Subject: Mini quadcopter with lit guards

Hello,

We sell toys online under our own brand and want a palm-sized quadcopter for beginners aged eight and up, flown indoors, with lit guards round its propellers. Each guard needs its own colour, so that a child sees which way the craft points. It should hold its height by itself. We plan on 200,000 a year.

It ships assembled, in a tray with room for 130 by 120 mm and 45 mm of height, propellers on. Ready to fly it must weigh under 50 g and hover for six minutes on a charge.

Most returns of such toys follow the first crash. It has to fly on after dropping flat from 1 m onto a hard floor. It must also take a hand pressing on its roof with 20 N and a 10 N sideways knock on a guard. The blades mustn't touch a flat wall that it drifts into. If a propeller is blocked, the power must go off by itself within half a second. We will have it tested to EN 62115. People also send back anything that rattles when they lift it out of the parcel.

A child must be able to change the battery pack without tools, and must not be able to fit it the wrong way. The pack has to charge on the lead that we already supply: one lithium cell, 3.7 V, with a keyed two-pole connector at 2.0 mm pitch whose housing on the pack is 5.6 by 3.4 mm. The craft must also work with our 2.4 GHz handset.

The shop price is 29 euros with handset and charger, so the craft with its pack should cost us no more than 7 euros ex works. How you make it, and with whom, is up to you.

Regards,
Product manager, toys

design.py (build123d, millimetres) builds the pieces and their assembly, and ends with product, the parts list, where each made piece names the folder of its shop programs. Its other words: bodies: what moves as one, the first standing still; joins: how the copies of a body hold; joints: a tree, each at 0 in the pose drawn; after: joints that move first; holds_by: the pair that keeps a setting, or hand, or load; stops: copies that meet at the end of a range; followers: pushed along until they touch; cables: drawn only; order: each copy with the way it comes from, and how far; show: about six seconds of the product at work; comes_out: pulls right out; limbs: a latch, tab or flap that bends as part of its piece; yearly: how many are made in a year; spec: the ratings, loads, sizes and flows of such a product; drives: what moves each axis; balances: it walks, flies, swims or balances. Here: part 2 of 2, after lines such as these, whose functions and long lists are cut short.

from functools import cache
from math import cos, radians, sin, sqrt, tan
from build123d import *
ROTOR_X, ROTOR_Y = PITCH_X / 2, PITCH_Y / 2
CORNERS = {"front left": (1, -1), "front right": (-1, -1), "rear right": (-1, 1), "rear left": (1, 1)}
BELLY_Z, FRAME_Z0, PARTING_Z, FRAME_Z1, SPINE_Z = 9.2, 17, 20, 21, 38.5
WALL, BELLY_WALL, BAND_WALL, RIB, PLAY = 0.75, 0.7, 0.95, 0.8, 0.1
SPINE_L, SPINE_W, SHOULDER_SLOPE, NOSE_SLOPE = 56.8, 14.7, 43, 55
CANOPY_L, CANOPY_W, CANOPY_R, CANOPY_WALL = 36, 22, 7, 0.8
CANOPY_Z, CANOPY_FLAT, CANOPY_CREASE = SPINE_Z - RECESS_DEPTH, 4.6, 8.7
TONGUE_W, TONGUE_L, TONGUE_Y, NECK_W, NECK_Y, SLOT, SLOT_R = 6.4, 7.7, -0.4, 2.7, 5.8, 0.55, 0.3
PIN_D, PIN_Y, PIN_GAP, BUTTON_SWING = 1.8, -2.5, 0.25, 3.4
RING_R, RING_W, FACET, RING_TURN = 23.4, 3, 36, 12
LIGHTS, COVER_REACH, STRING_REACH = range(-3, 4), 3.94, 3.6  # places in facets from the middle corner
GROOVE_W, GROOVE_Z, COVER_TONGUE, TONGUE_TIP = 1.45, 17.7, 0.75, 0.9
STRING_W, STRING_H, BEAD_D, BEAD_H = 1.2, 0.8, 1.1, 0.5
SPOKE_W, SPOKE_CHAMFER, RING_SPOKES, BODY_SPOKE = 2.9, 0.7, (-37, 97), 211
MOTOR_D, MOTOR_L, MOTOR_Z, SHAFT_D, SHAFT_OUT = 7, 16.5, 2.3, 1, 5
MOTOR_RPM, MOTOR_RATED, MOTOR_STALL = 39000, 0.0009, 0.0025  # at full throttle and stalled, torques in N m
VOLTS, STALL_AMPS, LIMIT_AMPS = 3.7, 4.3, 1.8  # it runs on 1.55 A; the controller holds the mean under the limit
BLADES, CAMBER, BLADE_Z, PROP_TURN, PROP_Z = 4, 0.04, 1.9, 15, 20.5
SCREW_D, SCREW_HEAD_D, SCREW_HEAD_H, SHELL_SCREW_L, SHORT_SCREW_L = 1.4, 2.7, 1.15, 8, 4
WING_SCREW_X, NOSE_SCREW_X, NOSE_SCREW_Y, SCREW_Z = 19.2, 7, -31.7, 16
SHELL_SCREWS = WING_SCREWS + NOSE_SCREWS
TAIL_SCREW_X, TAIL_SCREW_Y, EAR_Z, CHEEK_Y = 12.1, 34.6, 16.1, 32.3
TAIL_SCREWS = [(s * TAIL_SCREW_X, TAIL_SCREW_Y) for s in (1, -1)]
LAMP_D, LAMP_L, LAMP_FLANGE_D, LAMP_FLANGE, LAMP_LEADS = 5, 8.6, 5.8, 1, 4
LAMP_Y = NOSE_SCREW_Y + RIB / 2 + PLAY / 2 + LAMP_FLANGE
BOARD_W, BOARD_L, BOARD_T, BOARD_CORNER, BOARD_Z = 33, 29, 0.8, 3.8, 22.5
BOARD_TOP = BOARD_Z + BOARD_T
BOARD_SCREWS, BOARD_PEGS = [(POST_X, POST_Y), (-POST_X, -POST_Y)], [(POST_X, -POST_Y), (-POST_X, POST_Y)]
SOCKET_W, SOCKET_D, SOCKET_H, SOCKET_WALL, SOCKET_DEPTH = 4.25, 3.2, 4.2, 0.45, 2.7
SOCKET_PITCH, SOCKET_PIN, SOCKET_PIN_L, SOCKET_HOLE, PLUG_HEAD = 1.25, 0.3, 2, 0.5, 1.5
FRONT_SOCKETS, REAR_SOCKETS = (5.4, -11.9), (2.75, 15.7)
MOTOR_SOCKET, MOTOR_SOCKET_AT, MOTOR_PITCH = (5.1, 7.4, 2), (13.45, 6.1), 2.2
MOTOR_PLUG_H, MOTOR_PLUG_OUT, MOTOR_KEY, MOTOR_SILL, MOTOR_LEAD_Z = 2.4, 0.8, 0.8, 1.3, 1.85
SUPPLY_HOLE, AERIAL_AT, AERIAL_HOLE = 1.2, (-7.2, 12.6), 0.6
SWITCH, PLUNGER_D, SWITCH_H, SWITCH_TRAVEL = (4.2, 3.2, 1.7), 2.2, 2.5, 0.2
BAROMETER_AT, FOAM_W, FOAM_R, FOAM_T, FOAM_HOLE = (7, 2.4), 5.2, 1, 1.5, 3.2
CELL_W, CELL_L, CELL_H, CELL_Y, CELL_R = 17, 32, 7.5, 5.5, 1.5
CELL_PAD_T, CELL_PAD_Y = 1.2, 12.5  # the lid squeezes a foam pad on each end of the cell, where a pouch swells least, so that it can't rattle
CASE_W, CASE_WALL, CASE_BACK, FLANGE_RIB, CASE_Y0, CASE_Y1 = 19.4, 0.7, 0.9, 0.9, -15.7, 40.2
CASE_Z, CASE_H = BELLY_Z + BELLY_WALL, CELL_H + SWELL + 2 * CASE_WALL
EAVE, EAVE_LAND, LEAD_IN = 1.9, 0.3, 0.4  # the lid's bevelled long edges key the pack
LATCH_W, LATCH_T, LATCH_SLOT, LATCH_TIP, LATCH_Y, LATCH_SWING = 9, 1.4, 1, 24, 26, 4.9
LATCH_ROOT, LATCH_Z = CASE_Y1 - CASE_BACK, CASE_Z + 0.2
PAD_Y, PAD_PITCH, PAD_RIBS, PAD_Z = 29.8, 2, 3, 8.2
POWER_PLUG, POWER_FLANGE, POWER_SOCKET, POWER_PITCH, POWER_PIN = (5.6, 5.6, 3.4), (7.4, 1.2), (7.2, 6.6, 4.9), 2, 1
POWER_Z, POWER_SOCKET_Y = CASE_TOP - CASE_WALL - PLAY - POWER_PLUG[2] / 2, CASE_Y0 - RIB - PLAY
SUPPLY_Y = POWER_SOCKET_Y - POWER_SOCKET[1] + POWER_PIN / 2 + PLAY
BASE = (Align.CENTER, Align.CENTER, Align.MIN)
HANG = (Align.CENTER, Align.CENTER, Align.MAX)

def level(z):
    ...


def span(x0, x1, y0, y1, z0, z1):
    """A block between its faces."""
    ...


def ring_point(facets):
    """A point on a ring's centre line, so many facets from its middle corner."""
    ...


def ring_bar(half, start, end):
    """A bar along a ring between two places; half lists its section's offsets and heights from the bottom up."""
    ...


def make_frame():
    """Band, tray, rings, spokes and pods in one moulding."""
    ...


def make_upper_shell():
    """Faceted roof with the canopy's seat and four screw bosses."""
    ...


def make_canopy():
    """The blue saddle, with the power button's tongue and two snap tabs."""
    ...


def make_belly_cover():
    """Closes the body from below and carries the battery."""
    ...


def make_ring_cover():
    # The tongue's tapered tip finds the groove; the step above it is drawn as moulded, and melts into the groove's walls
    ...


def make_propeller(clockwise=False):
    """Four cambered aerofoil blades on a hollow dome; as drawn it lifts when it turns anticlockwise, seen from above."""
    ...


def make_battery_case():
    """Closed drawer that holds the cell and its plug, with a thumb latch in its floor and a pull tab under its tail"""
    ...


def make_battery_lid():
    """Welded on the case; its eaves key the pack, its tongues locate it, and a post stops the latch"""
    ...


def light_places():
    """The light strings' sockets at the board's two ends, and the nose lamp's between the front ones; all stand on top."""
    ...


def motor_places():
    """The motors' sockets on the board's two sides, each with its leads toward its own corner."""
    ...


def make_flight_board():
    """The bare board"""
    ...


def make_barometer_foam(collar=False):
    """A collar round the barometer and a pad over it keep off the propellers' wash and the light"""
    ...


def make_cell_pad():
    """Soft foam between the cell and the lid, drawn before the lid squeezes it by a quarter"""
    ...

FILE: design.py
def make_motor_can():
    """Steel can with the brush cap below, and the magnet on a tube that holds the two bronze bushes."""
    r, top, bush = MOTOR_D / 2, MOTOR_L, SHAFT_D / 2 + 0.02
    with BuildPart() as can:
        with BuildSketch(Plane.XZ):
            outside = [(0, 0), (r - 0.3, 0), (r, 0.3), (r, top - 0.3), (r - 0.3, top), (bush, top)]
            tube = [(bush, top - 1.6), (0.8, top - 1.6), (0.8, 6), (bush, 6), (bush, 4.4)]
            magnet = [(2.4, 4.4), (2.4, top - 2), (1.4, top - 2), (1.4, top - 0.5), (r - 0.35, top - 0.5)]
            cap = [(r - 0.35, 2.6), (0.85, 2.6), (0.85, 1), (0, 1)]
            Polygon(*outside, *tube, *magnet, *cap, align=None)
        revolve(axis=Axis.Z)
    return can.part


def make_motor_rotor():
    """Shaft, commutator and the self-supporting cup winding."""
    r, top = SHAFT_D / 2, MOTOR_L + SHAFT_OUT
    with BuildPart() as rotor:
        with BuildSketch(Plane.XZ):
            commutator = [(0, 1.05), (0.8, 1.05), (0.8, 3.2)]
            winding = [(3, 3.2), (3, MOTOR_L - 2), (2.6, MOTOR_L - 2), (2.6, 4.1), (1.2, 4.1), (1.2, 4.35)]
            Polygon(*commutator, *winding, (r, 4.35), (r, top - 0.15), (r - 0.15, top), (0, top), align=None)
        revolve(axis=Axis.Z)
    return rotor.part


def make_light_string():
    """Seven chip LEDs on a pair of wires in a flat sleeve, one at each free corner of a ring."""
    with BuildPart() as string:
        add(ring_bar([(STRING_W / 2, GROOVE_Z), (STRING_W / 2, GROOVE_Z + STRING_H)], -STRING_REACH, STRING_REACH))
        with BuildSketch(level(GROOVE_Z + STRING_H)), Locations(*[ring_point(k) for k in LIGHTS]):
            Circle(BEAD_D / 2)
        extrude(amount=BEAD_H)
    return string.part


def make_nose_lamp():
    with BuildPart() as lamp:
        with BuildSketch(Plane.XZ):
            with BuildLine():
                r = LAMP_D / 2
                Polyline((0, LAMP_L), (0, 0), (LAMP_FLANGE_D / 2, 0), (LAMP_FLANGE_D / 2, LAMP_FLANGE), (r, LAMP_FLANGE), (r, LAMP_L - r))
                CenterArc((0, LAMP_L - r), r, 0, 90)
            make_face()
        revolve(axis=Axis.Z)
        with GridLocations(2.5, 0, 2, 1):
            Box(0.5, 0.5, LAMP_LEADS, align=HANG)
    return lamp.part


def make_socket():
    """Upright two-pole header, 1.25 mm pitch, with a key slot."""
    with BuildPart() as socket:
        Box(SOCKET_W, SOCKET_D, SOCKET_H, align=BASE)
        with Locations((0, 0, SOCKET_H)):
            Box(SOCKET_W - 2 * SOCKET_WALL, SOCKET_D - 2 * SOCKET_WALL, SOCKET_DEPTH, align=HANG, mode=Mode.SUBTRACT)
        add(span(-SOCKET_PITCH / 2, SOCKET_PITCH / 2, 0, SOCKET_D, SOCKET_H - SOCKET_DEPTH, SOCKET_H), mode=Mode.SUBTRACT)
        with GridLocations(SOCKET_PITCH, 0, 2, 1):
            Cylinder(SOCKET_PIN / 2, SOCKET_PIN_L, align=HANG)
    return socket.part


def make_plug():
    """Its keyed crimp housing, drawn where it sits in the header."""
    with BuildPart() as plug:
        with Locations((0, 0, SOCKET_H)):
            Box(SOCKET_W, SOCKET_D, PLUG_HEAD, align=BASE)
            Box(SOCKET_W - 2 * SOCKET_WALL + 0.02, SOCKET_D - 2 * SOCKET_WALL + 0.02, SOCKET_DEPTH, align=HANG)
        add(span(PLAY - SOCKET_PITCH / 2, SOCKET_PITCH / 2 - PLAY, 0, SOCKET_D / 2, SOCKET_H - SOCKET_DEPTH, SOCKET_H))
    return plug.part


def motor_plug_room(more=0.0):
    """What the motor plug takes of its header, less the key in one corner; the leads leave over a sill, toward +y."""
    w, length, _ = MOTOR_SOCKET
    half, back = w / 2 - SOCKET_WALL + more, SOCKET_WALL - length / 2 - more
    with BuildPart() as room:
        add(span(-half, half, back, -back, SOCKET_WALL, MOTOR_PLUG_H))
        add(span(-half, half, 0, length / 2 + MOTOR_PLUG_OUT, MOTOR_SILL, MOTOR_PLUG_H))
        add(span(half - MOTOR_KEY, w, -length, back + MOTOR_KEY, 0, MOTOR_PLUG_H), mode=Mode.SUBTRACT)
    return room.part


def make_motor_socket():
    """Low surface-mounted header, 2.2 mm pitch, which takes its plug from above."""
    with BuildPart() as socket:
        Box(*MOTOR_SOCKET, align=BASE)
        add(motor_plug_room(), mode=Mode.SUBTRACT)
    return socket.part


def make_motor_plug():
    """Its keyed crimp housing, drawn where it sits in the header."""
    with BuildPart() as plug:
        add(motor_plug_room(0.01))
    return plug.part


def make_switch_body():
    with BuildPart() as body:
        Box(*SWITCH, align=BASE)
        with Locations((0, 0, SWITCH[2])):
            Cylinder(PLUNGER_D / 2 + 0.03, 0.6 + SWITCH_TRAVEL, align=HANG, mode=Mode.SUBTRACT)
    return body.part


def make_switch_plunger():
    with BuildPart() as plunger, Locations((0, 0, SWITCH_H)):
        Cylinder(PLUNGER_D / 2, SWITCH_H - SWITCH[2] + 0.6, align=HANG)
    return plunger.part


def make_cell():
    """Pouch cell with its protection board folded in at the front."""
    with BuildPart() as cell:
        Box(CELL_W, CELL_L, CELL_H, align=BASE)
        fillet(cell.edges().filter_by(Axis.Y), CELL_R)
    return cell.part


def make_battery_plug():
    """Two-pole battery receptacle, 2.0 mm pitch, keyed by two bevels; y = 0 is the face of its flange."""
    w, length, h = POWER_PLUG
    with BuildPart() as plug:
        add(span(-w / 2, w / 2, -length, 0, -h / 2, h / 2))
        chamfer(plug.edges().filter_by(Axis.Y).group_by(Axis.Z)[-1], 0.6)
        chamfer(plug.faces().sort_by(Axis.Y)[0].edges(), LEAD_IN)
        add(span(-POWER_FLANGE[0] / 2, POWER_FLANGE[0] / 2, 0, POWER_FLANGE[1], -h / 2, h / 2))
        with BuildSketch(Plane.XZ.offset(length)), GridLocations(POWER_PITCH, 0, 2, 1):
            Circle(POWER_PIN / 2 + 0.01)
        extrude(amount=-3.5, mode=Mode.SUBTRACT)
    return plug.part


def make_battery_socket():
    """The mating right-angle header, which hangs under the board on two feet; y = 0 is its mouth."""
    (w, length, h), depth = POWER_SOCKET, 4.2
    board, tail, between = BOARD_Z - POWER_Z, SUPPLY_Y - POWER_SOCKET_Y, w / 2 - 1
    with BuildPart() as socket:
        add(span(-w / 2, w / 2, -length, 0, -h / 2, board))
        add([span(-between, between, -length, 0, h / 2, board), span(-between, between, -length, -depth - 1, -h / 2, h / 2)], mode=Mode.SUBTRACT)
        with BuildSketch(Plane.XZ) as mouth:
            Rectangle(POWER_PLUG[0] + 2 * PLAY, POWER_PLUG[2] + 2 * PLAY)
            chamfer(mouth.vertices().group_by(Axis.Y)[-1], 0.6)
        extrude(amount=depth, mode=Mode.SUBTRACT)
        # The pins run out of the back and up through the board.
        with BuildSketch(Plane.XZ.offset(1)), GridLocations(POWER_PITCH, 0, 2, 1):
            Circle(POWER_PIN / 2)
        extrude(amount=-tail - 1)
        with BuildSketch(level(-POWER_PIN / 2 - PLAY)), Locations((0, tail)), GridLocations(POWER_PITCH, 0, 2, 1):
            Circle(POWER_PIN / 2 + PLAY / 2)
        extrude(amount=board + BOARD_T + 1.5)
    return socket.part


def make_screw(length):
    """Pan-head screw for plastics."""
    with BuildPart() as screw:
        with BuildSketch(Plane.XZ):
            r, head = SCREW_D / 2, SCREW_HEAD_D / 2
            Polygon((0, -length), (0.15, -length), (r, 1.1 - length), (r, 0), (head, 0), (head, 0.65), (0.95, SCREW_HEAD_H), (0, SCREW_HEAD_H), align=None)
        revolve(axis=Axis.Z)
        with Locations((0, 0, SCREW_HEAD_H)), PolarLocations(0, 2, angular_range=180):
            Box(1.4, 0.35, 0.6, align=HANG, mode=Mode.SUBTRACT)
    return screw.part


def rotor_place(name, z=0.0, turn=0.0):
    a, b = CORNERS[name]
    return Location((a * ROTOR_X, b * ROTOR_Y, z), (0, 0, turn))


def ring_place(name):
    a, b = CORNERS[name]
    return rotor_place(name, turn=b * (90 - a * (90 - RING_TURN)))


CLOCKWISE, ANTICLOCKWISE = ("front left", "rear right"), ("front right", "rear left")

if __name__ == "__main__":
    prop_cw, prop_ccw = make_propeller(clockwise=True), make_propeller()
    can, rotor, cover, string = make_motor_can(), make_motor_rotor(), make_ring_cover(), make_light_string()
    socket, plug, motor_socket, motor_plug = make_socket(), make_plug(), make_motor_socket(), make_motor_plug()
    shell_screw, short_screw = make_screw(SHELL_SCREW_L), make_screw(SHORT_SCREW_L)
    assembly = Compound(children=[
        Location() * make_frame(),  # Frame-1
        Location() * make_upper_shell(),  # Upper shell-1
        Location() * make_canopy(),  # Canopy-1
        Location() * make_belly_cover(),  # Belly cover-1
        *[ring_place(name) * string for name in CORNERS],  # LED string
        ring_place("front left") * cover,  # Ring cover cyan-1
        ring_place("front right") * cover,  # Ring cover green-1
        ring_place("rear right") * cover,  # Ring cover red-1
        ring_place("rear left") * cover,  # Ring cover violet-1
        *[rotor_place(name, MOTOR_Z) * can for name in CLOCKWISE],  # Motor can CW
        *[rotor_place(name, MOTOR_Z) * rotor for name in CLOCKWISE],  # Motor rotor CW
        *[rotor_place(name, MOTOR_Z) * can for name in ANTICLOCKWISE],  # Motor can CCW
        *[rotor_place(name, MOTOR_Z) * rotor for name in ANTICLOCKWISE],  # Motor rotor CCW
        rotor_place("front left", PROP_Z, PROP_TURN) * prop_cw,  # Propeller CW blue-1
        rotor_place("front right", PROP_Z, PROP_TURN) * prop_ccw,  # Propeller CCW blue-1
        rotor_place("rear right", PROP_Z, PROP_TURN) * prop_cw,  # Propeller CW red-1
        rotor_place("rear left", PROP_Z, PROP_TURN) * prop_ccw,  # Propeller CCW red-1
        Location((0, 0, BOARD_Z)) * make_flight_board(),  # Flight board-1
        *[place * socket for place in light_places().values()],  # Socket
        *[place * plug for place in light_places().values()],  # Plug
        *[place * motor_socket for place in motor_places().values()],  # Motor socket
        *[place * motor_plug for place in motor_places().values()],  # Motor plug
        Location((0, PIN_Y, BOARD_TOP)) * make_switch_body(),  # Power switch-1
        Location((0, PIN_Y, BOARD_TOP)) * make_switch_plunger(),  # Switch plunger-1
        Location((*BAROMETER_AT, BOARD_TOP)) * make_barometer_foam(collar=True),  # Barometer collar-1
        Location((*BAROMETER_AT, BOARD_TOP + FOAM_T)) * make_barometer_foam(),  # Barometer foam-1
        Location((0, LAMP_Y, FRAME_Z1), (90, 0, 0)) * make_nose_lamp(),  # Nose LED-1
        Location((0, POWER_SOCKET_Y, POWER_Z)) * make_battery_socket(),  # Battery socket-1
        Location() * make_battery_case(),  # Battery case-1
        Location() * make_battery_lid(),  # Battery lid-1
        Location((0, CELL_Y, CASE_Z + CASE_WALL)) * make_cell(),  # Cell-1
        *[Location((0, CELL_Y + s * CELL_PAD_Y, CASE_Z + CASE_WALL + CELL_H)) * make_cell_pad() for s in (1, -1)],  # Cell pad
        Location((0, CASE_Y0 + CASE_WALL + PLAY / 2, POWER_Z)) * make_battery_plug(),  # Battery plug-1
        *[Location((x, y, SCREW_Z), (180, 0, 0)) * shell_screw for x, y in SHELL_SCREWS],  # Shell screw
        *[Location((x, y, EAR_Z), (180, 0, 0)) * short_screw for x, y in TAIL_SCREWS],  # Tail screw
        *[Location((x, y, BOARD_TOP)) * short_screw for x, y in BOARD_SCREWS],  # Board screw
    ])

# Electrics
#   VBAT, 3.7 V from the cell (300 mAh, 25C: 7.5 A, and 15 A in bursts; its protection circuit cuts off a short or a flat cell)
#     through the 9 A battery plug straight into the board's planes, 2.2 A in a hover and 6.4 A at full throttle:
#     four motors, pulsed, 0.86 ohm: 0.8 A each in a hover, 1.55 A at full throttle, 4.3 A stalled (4.9 A on a full cell).
#       Each has AWG 26 leads under its body spoke, a 5 A plug (3.2 A on this wire), a low-side CSD16301Q2 (5 A, 20 A pulsed),
#       a flywheel diode (2 A, 7 A pulsed) and its own 10 milliohm shunt, on one channel of an INA4180A2 (0.5 V an ampere).
#       The controller reads each shunt in every pulse: it ramps a start so that the mean stays under 1.8 A (2.8 A rms;
#       7.2 A for four). It reads the cell too, by a divider with a capacitor at its tap, and stops all four for a jam when
#       for 0.2 s one's mean is over 0.5 A and over 0.6 of what 0.86 ohm would draw at that duty and cell voltage.
#     four light strings, 30 mA each, and the nose lamp, 10 mA, on one AO3400A, each by its own pair of leads and a 1 A
#       plug that fits no motor socket. The cell is charged outside the craft.
#   3V0, 60 mA from a regulator that the power button wakes (with under 1 mA) and the controller holds on:
#     controller, current amplifier, radio with its 30 mm wire aerial, gyroscope and accelerometer, barometer, all on the board.
#   Stop: the handset's stop command or the power button ends the controller's pulses, and resistors pull the gates low.
#   There are no brakes, encoders or fans.
MOTOR_WIRE, LIGHT_WIRE, SUPPLY_WIRE, AERIAL_WIRE = 0.75, 0.5, 1.3, 0.4
UP, DOWN, AHEAD, ASTERN = (0, 0, 1), (0, 0, -1), (0, -1, 0), (0, 1, 0)
PLUG_OUT = SOCKET_H + PLUG_HEAD


def cable(d, colour, points, first, last, corner=(1, 1), body="frame"):
    """A wire through points, leaving and arriving in the given directions, mirrored into one corner of the craft."""
    points = [Vector(p) for p in points]
    ways = [Vector(first), *[(b - a).normalized() + (c - b).normalized() for a, b, c in zip(points, points[1:], points[2:])], Vector(last)]
    flip = lambda v: [round(v.X * corner[0], 2), round(v.Y * corner[1], 2), round(v.Z, 2)]
    return {"d": d, "finish": f"{colour} plastic", "through": [[body, flip(p), flip(w.normalized())] for p, w in zip(points, ways)]}


def motor_lead(name, side, colour):
    """From the brush cap up the pod's slit side by side, one over the other under the spoke, and up past the board's corner to the plug."""
    apart = side * MOTOR_WIRE / 2
    slit = [(r, apart, z) for r, z in ((0.3, MOTOR_Z), (2.1, 1.4), (4.35, 3.7), (4.6, 7))]
    under = [(6.3, apart / 2, 11.3 + apart / 2), *[(r, 0, z + apart) for r, z in ((9.5, 14.2), (12.8, 15.9), (19.5, 17.65), (22.1, 17.85))]]
    points = [Vector(p).rotate(Axis.Z, BODY_SPOKE) + Vector(ROTOR_X, ROTOR_Y) for p in slit + under]
    x, y = MOTOR_SOCKET_AT[0] + side * MOTOR_PITCH / 2, MOTOR_SOCKET_AT[1] + MOTOR_SOCKET[1] / 2 + MOTOR_PLUG_OUT
    points += [(12.55 + apart, 15.3, 20.3), (12.6 + 1.2 * apart, 15.3, 23), (x - 0.4 * apart, 13, 25.5), (x, y, BOARD_TOP + MOTOR_LEAD_Z)]
    return cable(MOTOR_WIRE, colour, points, Vector(0.6, 0, -0.8).rotate(Axis.Z, BODY_SPOKE), AHEAD, CORNERS[name])


def light_lead(name, side, colour):
    """From the string's inner end, out of the groove, up past the board's side and over it to the plug."""
    side *= -CORNERS[name][0] * CORNERS[name][1]  # plus goes to the plug's first pin
    apart, at = side * 0.55 * LIGHT_WIRE, light_places()[name].position
    start, end = (ring_point(k).rotate(Axis.Z, RING_TURN) + Vector(ROTOR_X, ROTOR_Y + apart, GROOVE_Z + z) for k, z in ((-STRING_REACH, STRING_H / 2), (-3.99, STRING_H)))
    x, y, mouth = abs(at.X) + side * SOCKET_PITCH / 2, abs(at.Y), BOARD_TOP + PLUG_OUT
    rise = [(16.6, 10.1 + apart, 19.5), (17.1, 9.3 + apart, 22.5), (16.7, 9 + apart, 25), (14.5, 9.2 + apart, 26.9), (10.5, 10.2 + apart, 29.4)]
    return cable(LIGHT_WIRE, colour, [start, end, *rise, (x + 1.6, y - 0.8 + apart, mouth + 1.9), (x, y, mouth)], end - start, DOWN, CORNERS[name])


def lamp_lead(side, colour):
    x, y, mouth = SOCKET_PITCH / 2, FRONT_SOCKETS[1], BOARD_TOP + PLUG_OUT
    points = [(1.25, LAMP_Y + LAMP_LEADS, FRAME_Z1), (1.2, -24.75, 22.6), (1, -23.5, 26.5), (x, -17.5, 30.2), (x, y - 1.7, mouth + 1.7), (x, y, mouth)]
    return cable(LIGHT_WIRE, colour, points, ASTERN, DOWN, (side, 1))


def cell_lead(side, colour):
    points = [(POWER_PITCH / 2, CASE_Y0 + CASE_WALL + PLAY / 2 + POWER_FLANGE[1], POWER_Z), (POWER_PITCH / 2, CELL_Y - CELL_L / 2, POWER_Z)]
    return cable(SUPPLY_WIRE, colour, points, ASTERN, ASTERN, (side, 1), "battery")


def aerial():
    """A quarter wave of wire; its far end is free."""
    x, y = AERIAL_AT
    return cable(AERIAL_WIRE, "white", [(x, y, BOARD_TOP), (x + 0.5, y + 3, BOARD_TOP + 3), (x + 2, y + 14, BOARD_TOP + 3), (0, y + 19, BOARD_TOP + 3), (7.5, y + 17.5, BOARD_TOP + 3)], UP, (1, -0.4, 0))


# Each rotor: its hand, the number of its motor, and its propeller
ROTORS = {"front left": ("CW", 1, "blue"), "front right": ("CCW", 1, "blue"), "rear right": ("CW", 2, "red"), "rear left": ("CCW", 2, "red")}
CANS = {name: f"Motor can {hand}-{n}" for name, (hand, n, _) in ROTORS.items()}
SHAFTS = {name: f"Motor rotor {hand}-{n}" for name, (hand, n, _) in ROTORS.items()}
PROPS = {name: f"Propeller {hand} {colour}-1" for name, (hand, _, colour) in ROTORS.items()}
GLOW = {"cyan": "#22e0ea", "green": "#aef012", "red": "#f5262a", "violet": "#7a38f5"}
PROP_COLOURS = {"blue": "#1438d8", "red": "#e81212"}
LEAD_COLOURS = {"CW": ("red", "blue"), "CCW": ("white", "black")}
POLES = ((1, "red"), (-1, "black"))
STRINGS, COVERS = [f"LED string-{n + 1}" for n in range(len(CORNERS))], [f"Ring cover {colour}-1" for colour in GLOW]
SOCKETS, PLUGS = ([f"{kind}-{n + 1}" for n in range(len(light_places()))] for kind in ("Socket", "Plug"))
MOTOR_SOCKETS, MOTOR_PLUGS = ([f"Motor {kind}-{n + 1}" for n in range(len(CORNERS))] for kind in ("socket", "plug"))
CELL_PADS = ["Cell pad-1", "Cell pad-2"]
SWITCH_NAME = "tactile switch PTS810, 4.2 x 3.2 x 2.5, 1.6 N, 16 V 50 mA"


def motor_name(hand):
    return f"coreless DC motor 716 {hand}, {VOLTS} V 1.55 A, stall {STALL_AMPS} A, 1 mm shaft, AWG 26 leads"


def throttle(*turns):
    """Turns that the four rotors have made, in the order of ROTORS."""
    return {f"{name} rotor": 360 * n for name, n in zip(ROTORS, turns)}


product = {
    "name": "Mini quadcopter with LED guard rings",
    "yearly": 200000,
    "pieces": {
        "Frame": {"folder": "frame", "material": "PP", "finish": "white plastic"},
        "Upper shell": {"folder": "upper_shell", "material": "PP", "finish": "white plastic"},
        "Canopy": {"folder": "canopy", "material": "PP", "finish": "#0590d8 plastic"},
        "Belly cover": {"folder": "belly_cover", "material": "PP", "finish": "white plastic"},
        **{f"Ring cover {colour}": {"folder": "ring_cover", "material": "PP", "finish": f"{tint} plastic"} for colour, tint in GLOW.items()},
        **{f"Propeller {hand} {colour}": {"folder": f"propeller_{hand.lower()}", "material": "PP", "finish": f"{PROP_COLOURS[colour]} plastic"} for hand, _, colour in ROTORS.values()},
        "Battery case": {"folder": "battery_case", "material": "PP", "finish": "white plastic"},
        "Battery lid": {"folder": "battery_lid", "material": "PP", "finish": "white plastic"},
        "Flight board": {"folder": "flight_board", "material": "FR4", "finish": "green plastic"},
        "Barometer collar": {"folder": "barometer_collar", "material": "foam", "finish": "black foam"},
        "Barometer foam": {"folder": "barometer_foam", "material": "foam", "finish": "black foam"},
        "Cell pad": {"folder": "cell_pad", "material": "foam", "finish": "black foam"},
        **{f"Motor can {hand}": {"bought": motor_name(hand), "material": "steel", "finish": "nickel", "grams": 2.2} for hand in LEAD_COLOURS},
        **{f"Motor rotor {hand}": {"bought": motor_name(hand), "material": "copper", "finish": "copper", "grams": 0.5} for hand in LEAD_COLOURS},
        "LED string": {"bought": "LED string, 7 white chip LEDs at 14.5 mm pitch, 3 V 30 mA", "material": "PVC", "finish": "#fff8d8 plastic", "grams": 0.15},
        "Nose LED": {"bought": "LED 5", "finish": "#58d8ff plastic"},
        "Socket": {"bought": "header Molex PicoBlade 53047-0210, 2 poles, 1.25 mm pitch, 1 A", "material": "PA6", "finish": "#eee6d0 plastic", "grams": 0.05},
        "Plug": {"bought": "plug Molex PicoBlade 51021-0200, 2 poles, 1.25 mm pitch, 1 A", "material": "PA6", "finish": "white plastic", "grams": 0.03},
        "Motor socket": {"bought": "header Hirose DF61-2P-2.2V, 2 poles, 2.2 mm pitch, 5 A", "material": "PA6", "finish": "#eee6d0 plastic", "grams": 0.07},
        "Motor plug": {"bought": "plug Hirose DF61-2S-2.2C, 2 poles, 2.2 mm pitch, keyed, 5 A", "material": "PA6", "finish": "black plastic", "grams": 0.06},
        "Power switch": {"bought": SWITCH_NAME, "material": "steel", "finish": "stainless steel", "grams": 0.05},
        "Switch plunger": {"bought": SWITCH_NAME, "material": "PA6", "finish": "black plastic", "grams": 0.01},
        "Cell": {"bought": "LiPo pouch cell 751730, 3.7 V 300 mAh 25C, with protection circuit", "material": "aluminium", "finish": "aluminium", "grams": 7.5},
        "Battery plug": {"bought": "battery connector plug, 2 poles, 2.0 mm pitch, 1.0 mm pins, keyed, 9 A", "material": "PA6", "finish": "#eee6d0 plastic", "grams": 0.15},
        "Battery socket": {"bought": "battery connector socket, raised right-angle board header, 2 poles, 2.0 mm pitch, 1.0 mm pins, keyed, 9 A", "material": "PA6", "finish": "#eee6d0 plastic", "grams": 0.3},
        "Shell screw": {"bought": f"TAPPING {SCREW_D}x{SHELL_SCREW_L}"},
        "Tail screw": {"bought": f"TAPPING {SCREW_D}x{SHORT_SCREW_L}"},
        "Board screw": {"bought": f"TAPPING {SCREW_D}x{SHORT_SCREW_L}"},
    },
    "bodies": {
        "frame": ["Frame-1"],
        **{f"{name} propeller": [SHAFTS[name], PROPS[name]] for name in ROTORS},
        "plunger": ["Switch plunger-1"],
        "battery": ["Battery case-1", "Battery lid-1", "Cell-1", *CELL_PADS, "Battery plug-1"],
    },
    "joins": [
        *[[CANS[name], "Frame-1", how] for name in ROTORS for how in ("press", "snap")],  # the ribs centre it, the clips keep it in
        *[[PROPS[name], SHAFTS[name], "press"] for name in ROTORS],
        *[[cover, "Frame-1", "weld"] for cover in COVERS],  # ultrasonic, on a shear joint
        *[[socket, "Flight board-1", "solder"] for socket in [*SOCKETS, *MOTOR_SOCKETS, "Battery socket-1"]],
        *[[plug, socket, "press"] for plug, socket in zip(PLUGS + MOTOR_PLUGS, SOCKETS + MOTOR_SOCKETS)],  # a friction lock that unplugs by hand
        ["Power switch-1", "Flight board-1", "solder"],
        ["Barometer collar-1", "Flight board-1", "glue"],  # all foams are self-adhesive
        ["Barometer foam-1", "Barometer collar-1", "glue"],
        ["Canopy-1", "Upper shell-1", "snap"],
        ["Upper shell-1", "Frame-1", "snap"],  # the tail hook; four screws hold the rest
        *[[pad, "Cell-1", "glue"] for pad in CELL_PADS],
        ["Battery lid-1", "Battery case-1", "weld"],  # ultrasonic, on energy directors
    ],
    "joints": [
        *[{"name": f"{name} rotor", "type": "hinge", "on": "frame", "moves": f"{name} propeller", "at": list(rotor_place(name, PROP_Z).position), "axis": DOWN if name in CLOCKWISE else UP} for name in ROTORS],
        {"name": "switch", "type": "slide", "on": "frame", "moves": "plunger", "at": [0, PIN_Y, BOARD_TOP + SWITCH_H], "axis": DOWN, "range": [0, SWITCH_TRAVEL]},
        {"name": "battery slide", "type": "slide", "on": "frame", "moves": "battery", "at": [0, CELL_Y, CASE_Z + CASE_H / 2], "axis": ASTERN, "range": [0, CASE_Y1 - CASE_Y0 + POWER_PLUG[1]],
         "comes_out": True, "after": {"latch": LATCH_SWING}, "holds_by": ["Battery case-1", "Belly cover-1"]},
    ],

    "limbs": [
        {"name": "button", "of": "Canopy-1", "box": [[-TONGUE_W / 2 - PLAY, TONGUE_Y - TONGUE_L / 2 - PLAY, BOARD_TOP], [TONGUE_W / 2 + PLAY, TONGUE_Y + TONGUE_L / 2 + PLAY, SPINE_Z]],
         "at": [0, NECK_Y - 1, CANOPY_Z - CANOPY_WALL / 2], "axis": [1, 0, 0], "range": [0, BUTTON_SWING]},
        {"name": "latch", "of": "Battery case-1", "box": [[-LATCH_W / 2 - PLAY, LATCH_TIP - PLAY, PAD_Z - PLAY], [LATCH_W / 2 + PLAY, LATCH_ROOT - 4 * PLAY, LATCH_Z + LATCH_T + PLAY]],
         "at": [0, LATCH_ROOT - 4 * PLAY, LATCH_Z + LATCH_T / 2], "axis": [-1, 0, 0], "range": [0, LATCH_SWING]},
    ],
    "followers": [{"joint": "switch", "between": ["Switch plunger-1", "button"], "toward": -1}],
    "stops": [{"joint": "battery slide", "at": 0, "between": ["Battery lid-1", "Frame-1"]}],
    "drives": [{"joint": f"{name} rotor", "by": [CANS[name], SHAFTS[name]], "rated": MOTOR_RATED, "peak": MOTOR_STALL, "speed": 6 * MOTOR_RPM, "brake": False} for name in ROTORS],
    "balances": True,
    "cables": [
        *[motor_lead(name, side, colour) for name, (hand, _, _) in ROTORS.items() for side, colour in zip((1, -1), LEAD_COLOURS[hand])],
        *[light_lead(name, *pole) for name in CORNERS for pole in POLES],
        *[lead(*pole) for lead in (lamp_lead, cell_lead) for pole in POLES],
        aerial(),
    ],
    "order": [
        {"put": ["Frame-1"]},
        {"put": STRINGS, "from": UP, "travel": 10},
        {"put": COVERS, "from": UP, "travel": 10},
        *[{"put": [CANS[name], SHAFTS[name]], "from": UP, "travel": 25} for name in ROTORS],
        {"group": "controller", "steps": [
            {"put": ["Flight board-1"]},
            {"put": ["Power switch-1", "Switch plunger-1"], "from": UP, "travel": 5},
            {"put": SOCKETS + MOTOR_SOCKETS, "from": UP, "travel": 5},
            {"put": ["Battery socket-1"], "from": DOWN, "travel": 5},
            {"put": ["Barometer collar-1"], "from": UP, "travel": 5},
            {"put": ["Barometer foam-1"], "from": UP, "travel": 5},
        ]},
        {"put": ["@controller"], "from": UP, "travel": 15},
        {"put": [f"Board screw-{n + 1}" for n in range(len(BOARD_SCREWS))], "from": UP, "travel": 10},
        # The plugs come crimped on the leads of the motors, strings and lamp, and are listed apart from them
        {"put": MOTOR_PLUGS + PLUGS[:-1], "from": UP, "travel": 10},
        {"put": ["Nose LED-1", PLUGS[-1]], "from": UP, "travel": 12},
        {"group": "top", "steps": [{"put": ["Upper shell-1"]}, {"put": ["Canopy-1"], "from": UP, "travel": 15}]},
        {"put": ["@top"], "from": UP, "travel": 20},
        {"put": ["Belly cover-1"], "from": DOWN, "travel": 20},
        {"put": [f"Shell screw-{n + 1}" for n in range(len(SHELL_SCREWS))], "from": DOWN, "travel": 18},
        {"put": [f"Tail screw-{n + 1}" for n in range(len(TAIL_SCREWS))], "from": DOWN, "travel": 12},
        {"group": "pack", "steps": [
            {"put": ["Battery case-1"]},
            {"put": ["Cell-1", "Battery plug-1"], "from": UP, "travel": 12},
            {"put": CELL_PADS, "from": UP, "travel": 5},
            {"put": ["Battery lid-1"], "from": UP, "travel": 10},
        ]},
        {"put": ["@pack"], "from": ASTERN, "travel": 70},
        {"put": list(PROPS.values()), "from": UP, "travel": 12},
    ],
    "show": [
        {"move": {"button": BUTTON_SWING}, "seconds": 0.4},
        {"move": {"button": 0}, "light": True, "seconds": 0.4},
        {"move": throttle(1, 1, 1, 1), "seconds": 1},  # idle
        {"move": throttle(6, 6, 6, 6), "seconds": 1.6, "steady": True},  # climb
        {"move": throttle(9, 9, 11, 11), "seconds": 1.2, "steady": True},  # forward: the rear pair runs faster
        {"move": throttle(14, 12, 16, 14), "seconds": 1.2, "steady": True},  # yaw: one diagonal runs faster
        {"move": throttle(15, 13, 17, 15), "seconds": 0.8},  # land
    ],
    "spec": {"grams": 36, "volts": VOLTS, "watts": 10, "run_hours": 0.1, "loads": [
        {"on": "Upper shell-1", "newtons": 20, "way": DOWN, "at": [0, SPINE_L / 2 - 5, SPINE_Z]},
        {"on": "Frame-1", "newtons": 10, "way": [-1, 0, 0], "at": [ROTOR_X + RING_R, ROTOR_Y + 5, PARTING_Z - 1]},
    ]},
}
